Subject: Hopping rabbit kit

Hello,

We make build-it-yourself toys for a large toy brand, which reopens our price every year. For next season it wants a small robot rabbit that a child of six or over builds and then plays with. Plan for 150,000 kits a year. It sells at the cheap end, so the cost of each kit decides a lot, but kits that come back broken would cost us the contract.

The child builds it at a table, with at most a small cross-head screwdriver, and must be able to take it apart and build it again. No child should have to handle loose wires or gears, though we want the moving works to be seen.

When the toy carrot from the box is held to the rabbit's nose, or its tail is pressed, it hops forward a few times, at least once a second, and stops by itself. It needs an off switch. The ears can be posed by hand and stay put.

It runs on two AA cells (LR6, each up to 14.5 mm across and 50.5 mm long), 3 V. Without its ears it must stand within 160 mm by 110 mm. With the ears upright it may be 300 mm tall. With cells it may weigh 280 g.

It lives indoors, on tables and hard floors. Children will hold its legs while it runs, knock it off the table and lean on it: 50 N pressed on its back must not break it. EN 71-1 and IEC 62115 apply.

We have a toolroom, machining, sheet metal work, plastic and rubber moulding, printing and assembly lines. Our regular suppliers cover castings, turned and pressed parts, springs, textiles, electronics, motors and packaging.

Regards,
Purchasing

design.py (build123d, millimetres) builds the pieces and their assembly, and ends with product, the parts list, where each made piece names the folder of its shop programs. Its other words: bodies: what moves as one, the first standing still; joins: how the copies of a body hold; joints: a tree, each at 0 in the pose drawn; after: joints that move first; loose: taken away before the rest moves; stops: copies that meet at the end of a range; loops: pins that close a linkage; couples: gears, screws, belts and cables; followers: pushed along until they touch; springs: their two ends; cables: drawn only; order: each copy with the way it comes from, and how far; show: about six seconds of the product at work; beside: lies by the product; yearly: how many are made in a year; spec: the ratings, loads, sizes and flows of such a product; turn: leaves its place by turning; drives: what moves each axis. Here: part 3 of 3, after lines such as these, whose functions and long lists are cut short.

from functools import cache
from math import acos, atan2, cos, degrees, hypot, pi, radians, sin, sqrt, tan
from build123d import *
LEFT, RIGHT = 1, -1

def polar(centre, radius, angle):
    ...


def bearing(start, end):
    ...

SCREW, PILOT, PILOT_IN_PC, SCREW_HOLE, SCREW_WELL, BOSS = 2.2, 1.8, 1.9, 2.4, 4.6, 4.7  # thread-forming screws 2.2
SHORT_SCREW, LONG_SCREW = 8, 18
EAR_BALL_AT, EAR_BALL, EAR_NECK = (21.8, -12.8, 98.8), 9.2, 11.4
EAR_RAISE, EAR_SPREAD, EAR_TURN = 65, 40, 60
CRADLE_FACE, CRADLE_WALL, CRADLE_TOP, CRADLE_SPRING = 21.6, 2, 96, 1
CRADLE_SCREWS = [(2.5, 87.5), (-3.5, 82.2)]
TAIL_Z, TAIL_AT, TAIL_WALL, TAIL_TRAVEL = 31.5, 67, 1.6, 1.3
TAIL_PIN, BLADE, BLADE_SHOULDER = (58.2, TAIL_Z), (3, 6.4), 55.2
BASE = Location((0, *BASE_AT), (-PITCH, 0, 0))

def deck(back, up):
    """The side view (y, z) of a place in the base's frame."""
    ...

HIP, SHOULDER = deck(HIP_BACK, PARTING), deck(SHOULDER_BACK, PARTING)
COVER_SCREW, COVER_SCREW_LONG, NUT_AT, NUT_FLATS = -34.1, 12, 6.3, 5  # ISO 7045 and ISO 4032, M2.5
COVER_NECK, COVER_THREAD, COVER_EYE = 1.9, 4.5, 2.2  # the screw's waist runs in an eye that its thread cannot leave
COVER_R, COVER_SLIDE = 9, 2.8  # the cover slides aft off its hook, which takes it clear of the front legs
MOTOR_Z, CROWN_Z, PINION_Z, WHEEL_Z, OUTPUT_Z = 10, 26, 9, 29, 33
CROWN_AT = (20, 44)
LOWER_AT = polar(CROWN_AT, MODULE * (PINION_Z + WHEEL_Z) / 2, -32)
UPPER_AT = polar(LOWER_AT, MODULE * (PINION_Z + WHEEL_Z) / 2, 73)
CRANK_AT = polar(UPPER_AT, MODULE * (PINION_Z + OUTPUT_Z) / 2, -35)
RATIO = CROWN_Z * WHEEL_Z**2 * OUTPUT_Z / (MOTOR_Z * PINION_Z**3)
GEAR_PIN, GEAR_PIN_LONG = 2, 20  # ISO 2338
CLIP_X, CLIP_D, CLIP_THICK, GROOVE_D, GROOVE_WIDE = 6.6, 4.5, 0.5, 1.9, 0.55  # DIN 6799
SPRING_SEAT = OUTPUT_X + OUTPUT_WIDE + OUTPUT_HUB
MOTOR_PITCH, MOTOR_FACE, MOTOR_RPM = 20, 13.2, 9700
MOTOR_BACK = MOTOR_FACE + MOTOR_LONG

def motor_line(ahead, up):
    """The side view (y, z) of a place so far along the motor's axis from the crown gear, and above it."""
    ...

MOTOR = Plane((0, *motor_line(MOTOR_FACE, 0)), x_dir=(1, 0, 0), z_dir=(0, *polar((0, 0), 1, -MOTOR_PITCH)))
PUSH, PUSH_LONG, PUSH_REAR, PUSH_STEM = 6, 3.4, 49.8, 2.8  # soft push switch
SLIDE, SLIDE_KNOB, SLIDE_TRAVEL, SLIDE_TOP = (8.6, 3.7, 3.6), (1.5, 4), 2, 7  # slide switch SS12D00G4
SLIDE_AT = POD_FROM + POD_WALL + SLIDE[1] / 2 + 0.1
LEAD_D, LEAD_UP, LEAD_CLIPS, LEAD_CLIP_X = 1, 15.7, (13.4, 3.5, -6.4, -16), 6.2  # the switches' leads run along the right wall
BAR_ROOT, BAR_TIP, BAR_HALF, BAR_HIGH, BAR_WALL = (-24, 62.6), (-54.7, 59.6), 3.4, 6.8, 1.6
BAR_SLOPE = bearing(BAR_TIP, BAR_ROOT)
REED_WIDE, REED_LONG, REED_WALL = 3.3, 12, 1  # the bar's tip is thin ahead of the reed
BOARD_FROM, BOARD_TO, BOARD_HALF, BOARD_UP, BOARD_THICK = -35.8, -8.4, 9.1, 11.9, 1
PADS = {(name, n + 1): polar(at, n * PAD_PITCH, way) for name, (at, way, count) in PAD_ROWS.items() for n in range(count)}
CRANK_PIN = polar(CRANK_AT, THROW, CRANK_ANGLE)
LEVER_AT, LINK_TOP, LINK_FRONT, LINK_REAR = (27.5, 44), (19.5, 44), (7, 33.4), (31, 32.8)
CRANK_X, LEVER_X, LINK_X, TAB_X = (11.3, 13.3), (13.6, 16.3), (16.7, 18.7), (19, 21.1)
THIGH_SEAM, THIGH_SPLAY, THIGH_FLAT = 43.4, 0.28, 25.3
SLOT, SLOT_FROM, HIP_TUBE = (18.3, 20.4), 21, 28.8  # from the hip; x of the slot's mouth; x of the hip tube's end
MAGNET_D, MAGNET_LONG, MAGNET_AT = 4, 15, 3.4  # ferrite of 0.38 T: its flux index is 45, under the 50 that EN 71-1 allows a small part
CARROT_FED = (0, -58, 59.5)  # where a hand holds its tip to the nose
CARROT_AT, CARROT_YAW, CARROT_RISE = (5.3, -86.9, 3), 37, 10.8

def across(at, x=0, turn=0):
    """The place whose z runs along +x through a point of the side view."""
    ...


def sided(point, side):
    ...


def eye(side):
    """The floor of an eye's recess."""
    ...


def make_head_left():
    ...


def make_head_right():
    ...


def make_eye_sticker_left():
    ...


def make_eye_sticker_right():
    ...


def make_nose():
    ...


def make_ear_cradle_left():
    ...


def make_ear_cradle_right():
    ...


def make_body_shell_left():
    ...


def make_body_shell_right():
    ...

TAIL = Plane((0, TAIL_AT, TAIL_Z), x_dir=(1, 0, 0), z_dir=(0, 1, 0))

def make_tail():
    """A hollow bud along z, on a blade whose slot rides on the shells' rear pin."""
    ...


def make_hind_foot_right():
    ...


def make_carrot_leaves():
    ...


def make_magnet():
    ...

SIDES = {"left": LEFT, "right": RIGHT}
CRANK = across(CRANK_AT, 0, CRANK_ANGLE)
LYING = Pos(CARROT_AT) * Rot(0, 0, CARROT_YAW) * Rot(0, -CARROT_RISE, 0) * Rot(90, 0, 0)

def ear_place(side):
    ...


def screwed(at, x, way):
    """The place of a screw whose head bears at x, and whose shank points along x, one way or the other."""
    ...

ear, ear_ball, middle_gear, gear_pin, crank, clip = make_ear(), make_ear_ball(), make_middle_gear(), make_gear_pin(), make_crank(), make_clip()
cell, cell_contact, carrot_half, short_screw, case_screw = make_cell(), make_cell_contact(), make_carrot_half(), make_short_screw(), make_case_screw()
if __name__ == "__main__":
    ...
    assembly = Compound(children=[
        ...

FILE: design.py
        make_hind_foot_right(),  # Hind foot right-1
        make_body_shell_left(),  # Body shell left-1
        make_body_shell_right(),  # Body shell right-1
        TAIL.location * make_tail(),  # Tail-1
        make_head_left(),  # Head left-1
        make_head_right(),  # Head right-1
        make_nose(),  # Nose-1
        eye(LEFT).location * make_eye_sticker_left(),  # Eye sticker left-1
        eye(RIGHT).location * make_eye_sticker_right(),  # Eye sticker right-1
        make_ear_cradle_left(),  # Ear cradle left-1
        make_ear_cradle_right(),  # Ear cradle right-1
        *[screwed(at, side * (CRADLE_FACE - CRADLE_WALL), side) * short_screw for side in (LEFT, RIGHT) for at in CRADLE_SCREWS],  # Cradle screw
        *[ear_place(side) * ear_ball for side in (LEFT, RIGHT)],  # Ear ball
        *[ear_place(side) * Pos(0, 0, EAR_NECK) * ear for side in (LEFT, RIGHT)],  # Ear
        *[LYING * Rot(turn, 0, 0) * carrot_half for turn in (0, 180)],  # Carrot half
        LYING * make_carrot_leaves(),  # Carrot leaves-1
        LYING * across((0, 0), MAGNET_AT) * make_magnet(),  # Magnet-1
    ])


# ---- Product

PINK, ORANGE, WHITE, CLEAR, SMOKED = "#ff3d9e plastic", "#f7872a plastic", "white plastic", "clear #ff2a95", "clear #7a2060"
ACETAL = "acetal (POM)"
MOTOR_NAME = "brushed DC motor type 130, 3 V, 1 W, with knurled shaft and 100 nF suppressor"
SLIDE_NAME = "slide switch SS12D00G4, 50 V 0.5 A"
PUSH_NAME = "soft push switch 6 x 6 x 5, momentary, sprung, 1.3 travel, 1.5 N, 12 V 50 mA"
X = [1, 0, 0]


def made(material, finish, *names, **more):
    return {name: {"folder": name.lower().replace(" ", "_"), "material": material, "finish": finish, **more} for name in names}


def pair(*names):
    return [f"{name} {hand}" for name in names for hand in SIDES]


def copies(count, *names):
    return [f"{name}-{n + 1}" for name in names for n in range(count)]


def on_deck(x, y, z):
    return [x, *deck(y, z)]


def hinge(name, on, moves, at, x=0):
    return {"name": name, "type": "hinge", "on": on, "moves": moves, "at": [x, *at], "axis": X}


def slide(name, at, axis, travel):
    return {"name": name, "type": "slide", "on": "core", "moves": name, "at": at, "axis": axis, "range": [0, travel]}


def wire(colour, *points):
    """An insulated lead of 26 AWG, in a smooth run through the core."""
    points = [Vector(*p) for p in points]
    legs = [(b - a).normalized() for a, b in zip(points, points[1:])]
    ways = [(a + b).normalized() for a, b in zip(legs[:1] + legs, legs + legs[-1:])]
    return {"d": LEAD_D, "finish": f"{colour} plastic", "through": [["core", list(p), list(way)] for p, way in zip(points, ways)]}


def to_pad(name, dx, dy):
    """The last bend of a lead, down into its hole in the board."""
    (x, y), top = PADS[name], BOARD_UP + BOARD_THICK
    return on_deck(x + 3 * dx, y + 3 * dy, top + 3), on_deck(x + 0.6 * dx, y + 0.6 * dy, top + 1.6), on_deck(x, y, top)


def through_clips(lane, hole):
    """A lead's run along the right wall, in one of three lanes, and on to its hole."""
    x, (_, y) = -LEAD_CLIP_X - (lane + 0.6) * (LEAD_D + 0.05), PADS["switches", hole]
    return *[on_deck(x, at, LEAD_UP) for at in (LEAD_CLIPS[0] + 1, *LEAD_CLIPS[1:], y + 3.4)], *to_pad(("switches", hole), -0.3 * lane, 1)[1:]


def put(*copies, way=None, travel=30, **more):
    return {"put": list(copies), **({"from": list(way), "travel": travel} if way else {}), **more}


def group(name, *steps):
    return {"group": name, "steps": list(steps)}


def bodies_of(hand, n):
    return {f"{hand} hind leg": [f"Thigh outer {hand}-1", f"Thigh inner {hand}-1", f"Hind foot {hand}-1"],
            f"{hand} front leg": [f"Front leg outer {hand}-1", f"Front leg inner {hand}-1", f"Leg tab {hand}-1", f"Leg screw-{2 * n - 1}", f"Leg screw-{2 * n}"],
            f"{hand} lever": [f"Lever {hand}-1"],
            f"{hand} link": [f"Link {hand}-1"],
            f"{hand} ear": [f"Ear ball-{n}", f"Ear-{n}"]}


def joints_of(hand, n):
    side = SIDES[hand]
    return [hinge(f"{hand} lever", "core", f"{hand} lever", LEVER_AT, side * sum(LEVER_X) / 2),
            hinge(f"{hand} link", f"{hand} lever", f"{hand} link", LINK_TOP, side * sum(LINK_X) / 2),
            hinge(f"{hand} shoulder", "core", f"{hand} front leg", SHOULDER, side * sum(TAB_X) / 2),
            # The ranges are the settings in use: nothing stops the turn about the peg
            {"name": f"{hand} ear", "type": "ball", "on": "core", "moves": f"{hand} ear", "at": list(sided(EAR_BALL_AT, side)),
             "axis": list(Plane(ear_place(side)).z_dir), "range": {"tilt": sorted((0, side * EAR_SPREAD)), "lean": [-EAR_RAISE, 0], "turn": [-EAR_TURN, EAR_TURN]},
             "holds_by": [f"Ear cradle {hand}-1", f"Ear ball-{n}"]}]

def loops_of(hand):
    side = SIDES[hand]
    slot = lambda start, end: {"type": "slot", "along": [0, *polar((0, 0), 1, bearing(start, end))]}
    return [{"between": [f"{hand} lever", "crank"], "at": [side * sum(LEVER_X) / 2, *CRANK_PIN], "axis": X, **slot(LEVER_AT, CRANK_PIN)},
            {"between": [f"{hand} link", f"{hand} front leg"], "at": [side * sum(TAB_X) / 2, *LINK_FRONT], "axis": X},
            {"between": [f"{hand} hind leg", f"{hand} link"], "at": [side * THIGH_FLAT, *LINK_REAR], "axis": X, **slot(HIP, LINK_REAR)}]


def joins_of(hand, n):
    """The snaps are ramped both ways, so that a child can take the kit apart and build it again. The stickers are self-adhesive."""
    return [[f"Thigh outer {hand}-1", f"Thigh inner {hand}-1", "snap"], [f"Thigh inner {hand}-1", "Base-1", "snap"],
            [f"Ear-{n}", f"Ear ball-{n}", "snap"], [f"Eye sticker {hand}-1", f"Head {hand}-1", "glue"], [f"Crank-{n}", "Crank shaft-1", "press"]]


def limbs_of(hand, n):
    """The legs and the head half of one side, built aside."""
    side = SIDES[hand]
    inward, stalk, way_in = (-side, 0, 0), Plane(ear_place(side)).z_dir, Vector(sided((0.7, 0.2, 0.7), side))
    return [group(f"{hand} front leg", put(f"Front leg outer {hand}-1"), put(f"Leg tab {hand}-1", way=inward), put(f"Front leg inner {hand}-1", way=inward),
                  put(f"Leg screw-{2 * n - 1}", f"Leg screw-{2 * n}", way=inward)),
            group(f"{hand} hind leg", put(f"Thigh outer {hand}-1"), put(f"Hind foot {hand}-1", way=inward, travel=40), put(f"Thigh inner {hand}-1", way=inward)),
            group(f"{hand} head", put(f"Head {hand}-1"),
                  put(f"Ear ball-{n}", path=[list(Vector(sided((0.5, 0.1, 0.85), side)) * -1.5), list(way_in * -30)],
                      turn={"at": list(sided(EAR_BALL_AT, side)), "axis": list(stalk.cross(way_in).normalized()), "angle": stalk.get_angle(way_in)}),
                  put(f"Ear cradle {hand}-1", way=inward, travel=40),
                  put(f"Cradle screw-{2 * n - 1}", f"Cradle screw-{2 * n}", way=inward))]


HANDS = list(zip(SIDES, (1, 2)))
FROM_LEFT, FROM_RIGHT = (LEFT, 0, 0), (RIGHT, 0, 0)
UP, AFT = Plane(BASE).z_dir, Plane(BASE).y_dir
LIE, CLIP_WAY = Plane(LYING), -Plane(CRANK).x_dir
FEED, FEED_TURN = Vector(CARROT_FED) - Vector(CARROT_AT), -90 - CARROT_YAW

product = {
    "name": "Build-a-Bot bunny, a hopping toy robot",
    "yearly": 150000,
    "pieces": {
        **made("ABS", PINK, *pair("Head", "Front leg outer", "Front leg inner", "Thigh outer", "Thigh inner"), "Base", "Battery cover"),
        **made("ABS", ORANGE, *pair("Hind foot", "Nose bar"), "Nose", "Tail", "Carrot half"),
        **made("ABS", "#1f9a45 plastic", "Carrot leaves"),
        **made("PC", PINK, "Ear ball"),
        **made("PC", CLEAR, *pair("Gear case"), "Ear"),
        **made("PC", SMOKED, *pair("Body shell")),
        **made(ACETAL, WHITE, *pair("Lever", "Link", "Leg tab"), "Crank", "Crown gear", "Middle gear", "Clutch dog"),
        **made(ACETAL, WHITE, *pair("Ear cradle"), flexible=True),
        **made("PA6", WHITE, "Motor pinion", "Output gear"),
        **made("PET", "black plastic", *pair("Eye sticker")),
        **made("phosphor bronze", "nickel", "Cell contact", "Bridge contact", flexible=True),
        **made("free-cutting steel 11SMnPb30", "steel", "Crank shaft"),
        **made("spring steel", "steel", "Clutch spring"),
        **made("FR4", "green", "Board"),
        "Motor": {"bought": MOTOR_NAME, "finish": "zinc steel", "material": "steel", "grams": 16},
        "Motor shaft": {"bought": MOTOR_NAME, "finish": "steel", "material": "steel", "grams": 0.8},
        "Tail switch": {"bought": PUSH_NAME, "finish": "black plastic", "material": "PA6", "grams": 0.3},
        "Tail switch button": {"bought": PUSH_NAME, "finish": WHITE, "material": "PA6", "grams": 0.1},
        "Power switch": {"bought": SLIDE_NAME, "finish": "nickel", "material": "steel", "grams": 0.3},
        "Power switch knob": {"bought": SLIDE_NAME, "finish": "black plastic", "material": "PA6", "grams": 0.1},
        "Reed switch": {"bought": "reed switch, moulded, 3.3 x 3.3 x 12, normally open, 6 to 10 AT", "finish": "black plastic", "material": "PA6", "grams": 0.3},
        "Cell": {"bought": "CELL AA", "grams": 23},
        "Magnet": {"bought": f"ferrite rod magnet Y25, {MAGNET_D} x {MAGNET_LONG}, poles at its ends", "finish": "dark grey paint", "material": "ferrite", "grams": 0.9},
        "Gear pin": {"bought": f"ISO2338 {GEAR_PIN}x{GEAR_PIN_LONG}"},
        "Clip": {"bought": f"DIN6799 {GROOVE_D}"},
        "Case screw": {"bought": f"TAPPING {SCREW}x{LONG_SCREW}"},
        **{name: {"bought": f"TAPPING {SCREW}x{SHORT_SCREW}"} for name in ("Bar screw", "Leg screw", "Cradle screw")},
        "Cover screw": {"bought": f"captive pan head screw M2.5 x {COVER_SCREW_LONG}, cross recess", "finish": "zinc steel", "material": "steel", "grams": 0.6,
                        "threads": [{"male": True, "d": 2.5, "pitch": 0.45, "from": [0, 0, COVER_THREAD - COVER_SCREW_LONG], "to": [0, 0, -COVER_SCREW_LONG]}]},
        "Cover nut": {"bought": "ISO4032 M2.5"},
    },
    "bodies": {
        **bodies_of("left", 1), **bodies_of("right", 2),
        "core": [*copies(1, *pair("Gear case", "Nose bar", "Body shell", "Head", "Eye sticker", "Ear cradle"), "Motor", "Board", "Tail switch", "Reed switch", "Power switch",
                         "Bar screw", "Base", "Bridge contact", "Battery cover", "Cover screw", "Cover nut", "Nose"),
                 *copies(2, "Cell", "Cell contact"), *copies(3, "Gear pin"), *copies(4, "Case screw", "Cradle screw")],
        "motor": ["Motor shaft-1", "Motor pinion-1"],
        "crown gear": ["Crown gear-1"],
        "lower gear": ["Middle gear-1"],
        "upper gear": ["Middle gear-2"],
        # Output gear and dog turn as one until the legs are held: then the gear backs off by the dog's teeth and slips
        "crank": ["Crank shaft-1", "Crank-1", "Crank-2", "Output gear-1", "Clutch dog-1", "Clutch spring-1", "Clip-1", "Clip-2"],
        "carrot": ["Carrot half-1", "Carrot half-2", "Carrot leaves-1", "Magnet-1"],
        "tail": ["Tail-1"],
        "tail button": ["Tail switch button-1"],
        "power": ["Power switch knob-1"],
    },
    "joins": [
        ["Motor pinion-1", "Motor shaft-1", "press"], ["Clutch dog-1", "Crank shaft-1", "press"],
        ["Body shell left-1", "Body shell right-1", "snap"], ["Head left-1", "Head right-1", "snap"],
        ["Carrot half-1", "Carrot half-2", "weld"],  # ultrasonic; the halves are drawn as moulded, each with its ridge sunk in the other
        *joins_of("left", 1), *joins_of("right", 2),
    ],
    "joints": [
        hinge("left hip", "left hind leg", "core", HIP, (THIGH_FLAT + HIP_TUBE) / 2),  # the rabbit rears up on its hind feet
        hinge("right hip", "core", "right hind leg", HIP, -(THIGH_FLAT + HIP_TUBE) / 2),
        *[hinge(name, "core", name, at) for name, at in (("crank", CRANK_AT), ("upper gear", UPPER_AT), ("lower gear", LOWER_AT), ("crown gear", CROWN_AT))],
        {"name": "motor", "type": "hinge", "on": "core", "moves": "motor", "at": list(MOTOR.origin), "axis": list(MOTOR.z_dir)},
        *joints_of("left", 1), *joints_of("right", 2),
        {"name": "carrot", "type": "turn-slide", "on": "left hind leg", "moves": "carrot", "at": list(CARROT_AT), "axis": list(FEED.normalized()), "about": [0, 0, 1],
         "range": {"slide": [0, FEED.length], "turn": [FEED_TURN, 0]}, "after": {"carrot.turn": FEED_TURN}, "loose": True},
        slide("tail", [0, *TAIL_PIN], [0, -1, 0], TAIL_TRAVEL),
        slide("tail button", [0, PUSH_REAR, TAIL_Z], [0, -1, 0], TAIL_TRAVEL),
        slide("power", on_deck(0, SLIDE_AT, SLIDE_TOP - SLIDE[2]), X, SLIDE_TRAVEL),
    ],
    # The tail's stroke ends where its switch bottoms. Under a knock the blade's shoulder lands on the gear case, 0.5 further on
    "stops": [{"joint": "tail", "at": at, "between": ["Tail-1", other]} for at, other in ((0, "Body shell left-1"), (TAIL_TRAVEL, "Tail switch button-1"))],
    "loops": loops_of("left") + loops_of("right"),
    "couples": [
        {"follows": "upper gear", "drive": "crank", "ratio": -OUTPUT_Z / PINION_Z, "between": ["Middle gear-2", "Output gear-1"]},
        {"follows": "lower gear", "drive": "upper gear", "ratio": -WHEEL_Z / PINION_Z, "between": ["Middle gear-1", "Middle gear-2"]},
        {"follows": "crown gear", "drive": "lower gear", "ratio": -WHEEL_Z / PINION_Z, "between": ["Crown gear-1", "Middle gear-1"]},
        {"follows": "motor", "drive": "crown gear", "ratio": -CROWN_Z / MOTOR_Z, "between": ["Motor pinion-1", "Crown gear-1"]},
    ],
    "followers": [{"joint": "tail button", "between": ["Tail switch button-1", "Tail-1"], "toward": -1}],
    "springs": [{"copy": "Clutch spring-1", "from": ["crank", [SPRING_SEAT, *CRANK_AT]], "to": ["crank", [CLIP_X, *CRANK_AT]]}],
    # Rated is the motor's 0.6 mN m at its best speed, through the gears at 75%. Peak is where the clutch slips. A hop asks 0.02
    "drives": [{"joint": "crank", "by": ["Motor-1", "Motor shaft-1"], "rated": 0.045, "peak": 0.045, "speed": round(6 * MOTOR_RPM / RATIO)}],
    "beside": ["Carrot half-1", "Carrot half-2", "Carrot leaves-1"],  # with the magnet shut inside
    # Supply: two AA cells in series give 3 V. The motor takes 0.35 A while hopping, 0.55 A while the clutch slips and 1.5 A as it starts.
    # The tips of the two single contacts bear on pads under the board, where the rail at once passes a resettable fuse of 0.75 A: no lead is unfused.
    # Two 4 A MOSFETs, back to back, then switch the rail and block reversed cells. The slide switch pulls their gates down with 0.3 mA, and is the manual stop.
    # The rail feeds the power light, the motor, whose return a 5 A MOSFET switches, and through a diode the controller, which has its own 100 uF.
    # The controller is to end each run after 3 s, about five hops; its firmware is left out
    # The motor is wired so that the crank turns the positive way about +x. The reed switch in the nose and the tail switch each pull an input to ground.
    # Board, motor and switches are soldered into one loom on the bench, which is laid into the case and never leaves it
    "cables": [
        wire("white", *[on_deck(*p) for p in ((0, SLIDE_AT, 8.4), (-0.6, 31, 9.7), (-1.6, 27, 9.85), (-2.2, 23.8, 9.9), (-4.2, 21.9, 11), (-7, 20, 12.6), (-8.6, 17.9, 15.2))],
             *through_clips(2, 3)),
        wire("black", *[on_deck(*p) for p in ((2, SLIDE_AT, 8.4), (1.4, 31, 9.7), (0.2, 27, 9.85), (-0.8, 22.6, 9.85), (-3.4, 20.2, 10.7), (-4, 18.5, 12.4))]),
        wire("black", *[on_deck(*p) for p in ((-4.3, 18.4, 12.5), (-6, 18.3, 13.7), (-7.3, 17.4, 15.4))], *through_clips(1, 2)),
        wire("blue", *[on_deck(*p) for p in ((-4.3, 17.8, 16.4), (-6, 16.8, 16.2))], *through_clips(0, 1)),
        *[wire(colour, (x, *motor_line(MOTOR_BACK + 1.5, -7.9)), (x, -20.5, 47.6), (x, -17.5, 44.8), (x, -11, 42.2), *to_pad(name, 0, -1)[1:])
          for colour, name, x in (("red", ("motor", 1), 3), ("black", ("motor", 2), -2.8))],
        *[wire("yellow", (0, *polar(polar(BAR_TIP, REED_WALL + REED_LONG + 2.1, BAR_SLOPE), up, 90 + BAR_SLOPE)), (0, *polar(BAR_ROOT, up, 90)), (x / 3, -21.2 + up, 61), (x, -21.4, 54),
               (x, -20.6, 48), (x, -17.5, 45), (x, -11, 42.4), *to_pad(name, 0, -1)[1:]) for name, x, up in ((("reed", 1), -4.6, 0.6), (("reed", 2), -6, -0.6))],
    ],
    "order": [
        group("motor", put("Motor-1", "Motor shaft-1"), put("Motor pinion-1", way=MOTOR.z_dir)),
        group("clutch", put("Crank shaft-1"), put("Clutch dog-1", way=FROM_RIGHT), put("Clip-2", way=CLIP_WAY),
              put("Output gear-1", way=FROM_LEFT), put("Clutch spring-1", way=FROM_LEFT), put("Clip-1", way=CLIP_WAY)),
        group("bar", put("Nose bar left-1"), *[put(copy, way=FROM_RIGHT) for copy in ("Reed switch-1", "Nose bar right-1", "Bar screw-1")]),
        group("base", put("Base-1"), put("Cell contact-1", "Cell contact-2", "Bridge contact-1", "Cover nut-1", way=UP)),
        *limbs_of("left", 1), *limbs_of("right", 2),
        group("carrot", put("Carrot half-2"), put("Magnet-1", "Carrot leaves-1", way=LIE.z_dir), put("Carrot half-1", way=LIE.z_dir)),
        put("Gear case right-1"),
        put(*copies(3, "Gear pin"), way=FROM_LEFT),
        put("Power switch-1", "Power switch knob-1", way=FROM_LEFT), put("Tail switch-1", "Tail switch button-1", way=FROM_LEFT),
        *[put(copy, way=FROM_LEFT) for copy in ("Board-1", "@bar", "@clutch", "Crown gear-1", "@motor", "Middle gear-2", "Middle gear-1", "Gear case left-1")],
        put("Case screw-3", "Case screw-4", way=FROM_RIGHT),
        put("Crank-1", way=FROM_LEFT), put("Crank-2", way=FROM_RIGHT),
        put("@base", way=-UP), put("Case screw-1", "Case screw-2", way=FROM_RIGHT),
        put("Tail-1", way=(0, 1, 0)),
        # One side at a time, lying uppermost: each piece drops on its pegs, and the hind leg's snap holds the side shut
        *[put(copy, way=(side, 0, 0), travel=50) for hand, side in SIDES.items()
          for copy in (f"Lever {hand}-1", f"Link {hand}-1", f"@{hand} front leg", f"Body shell {hand}-1", f"@{hand} hind leg")],
        put("Nose-1", way=(0, -1, 0)),
        *[put(f"@{hand} head", way=(side, 0, 0), travel=50) for hand, side in SIDES.items()],
        *[put(f"Ear-{n}", way=Plane(ear_place(SIDES[hand])).z_dir) for hand, n in HANDS],
        *[put(f"Eye sticker {hand}-1", way=eye(side).z_dir) for hand, side in SIDES.items()],
        put("Cell-1", "Cell-2", way=-UP),
        # The screw is turned through the cover's eye once, and from then on comes and goes with the cover
        put("Battery cover-1", path=[list(AFT * COVER_SLIDE), list(UP * -25)]), put("Cover screw-1", way=-UP),
        put("@carrot", way=(0, 0, 1)),
    ],
    "show": [
        {"move": {"power": SLIDE_TRAVEL}, "seconds": 0.4}, {"light": True, "seconds": 0.3},
        {"move": {"carrot.slide": FEED.length / 2, "carrot.turn": FEED_TURN}, "seconds": 0.5}, {"move": {"carrot.slide": FEED.length}, "seconds": 0.4},
        {"move": {"carrot.slide": 0}, "seconds": 0.5},
        {"move": {"crank": 1080}, "seconds": 2, "steady": True},
        {"move": {"tail": TAIL_TRAVEL}, "seconds": 0.2}, {"move": {"tail": 0}, "seconds": 0.2},
        {"move": {"crank": 2160}, "seconds": 2, "steady": True},
        {"move": {"left ear.lean": -45, "right ear.lean": -45, "left ear.tilt": 15, "right ear.tilt": -15}, "seconds": 0.6},
        {"move": {"left ear.lean": 0, "right ear.lean": 0, "left ear.tilt": 0, "right ear.tilt": 0}, "seconds": 0.6},
    ],
    "spec": {"grams": 240, "volts": 3},
}
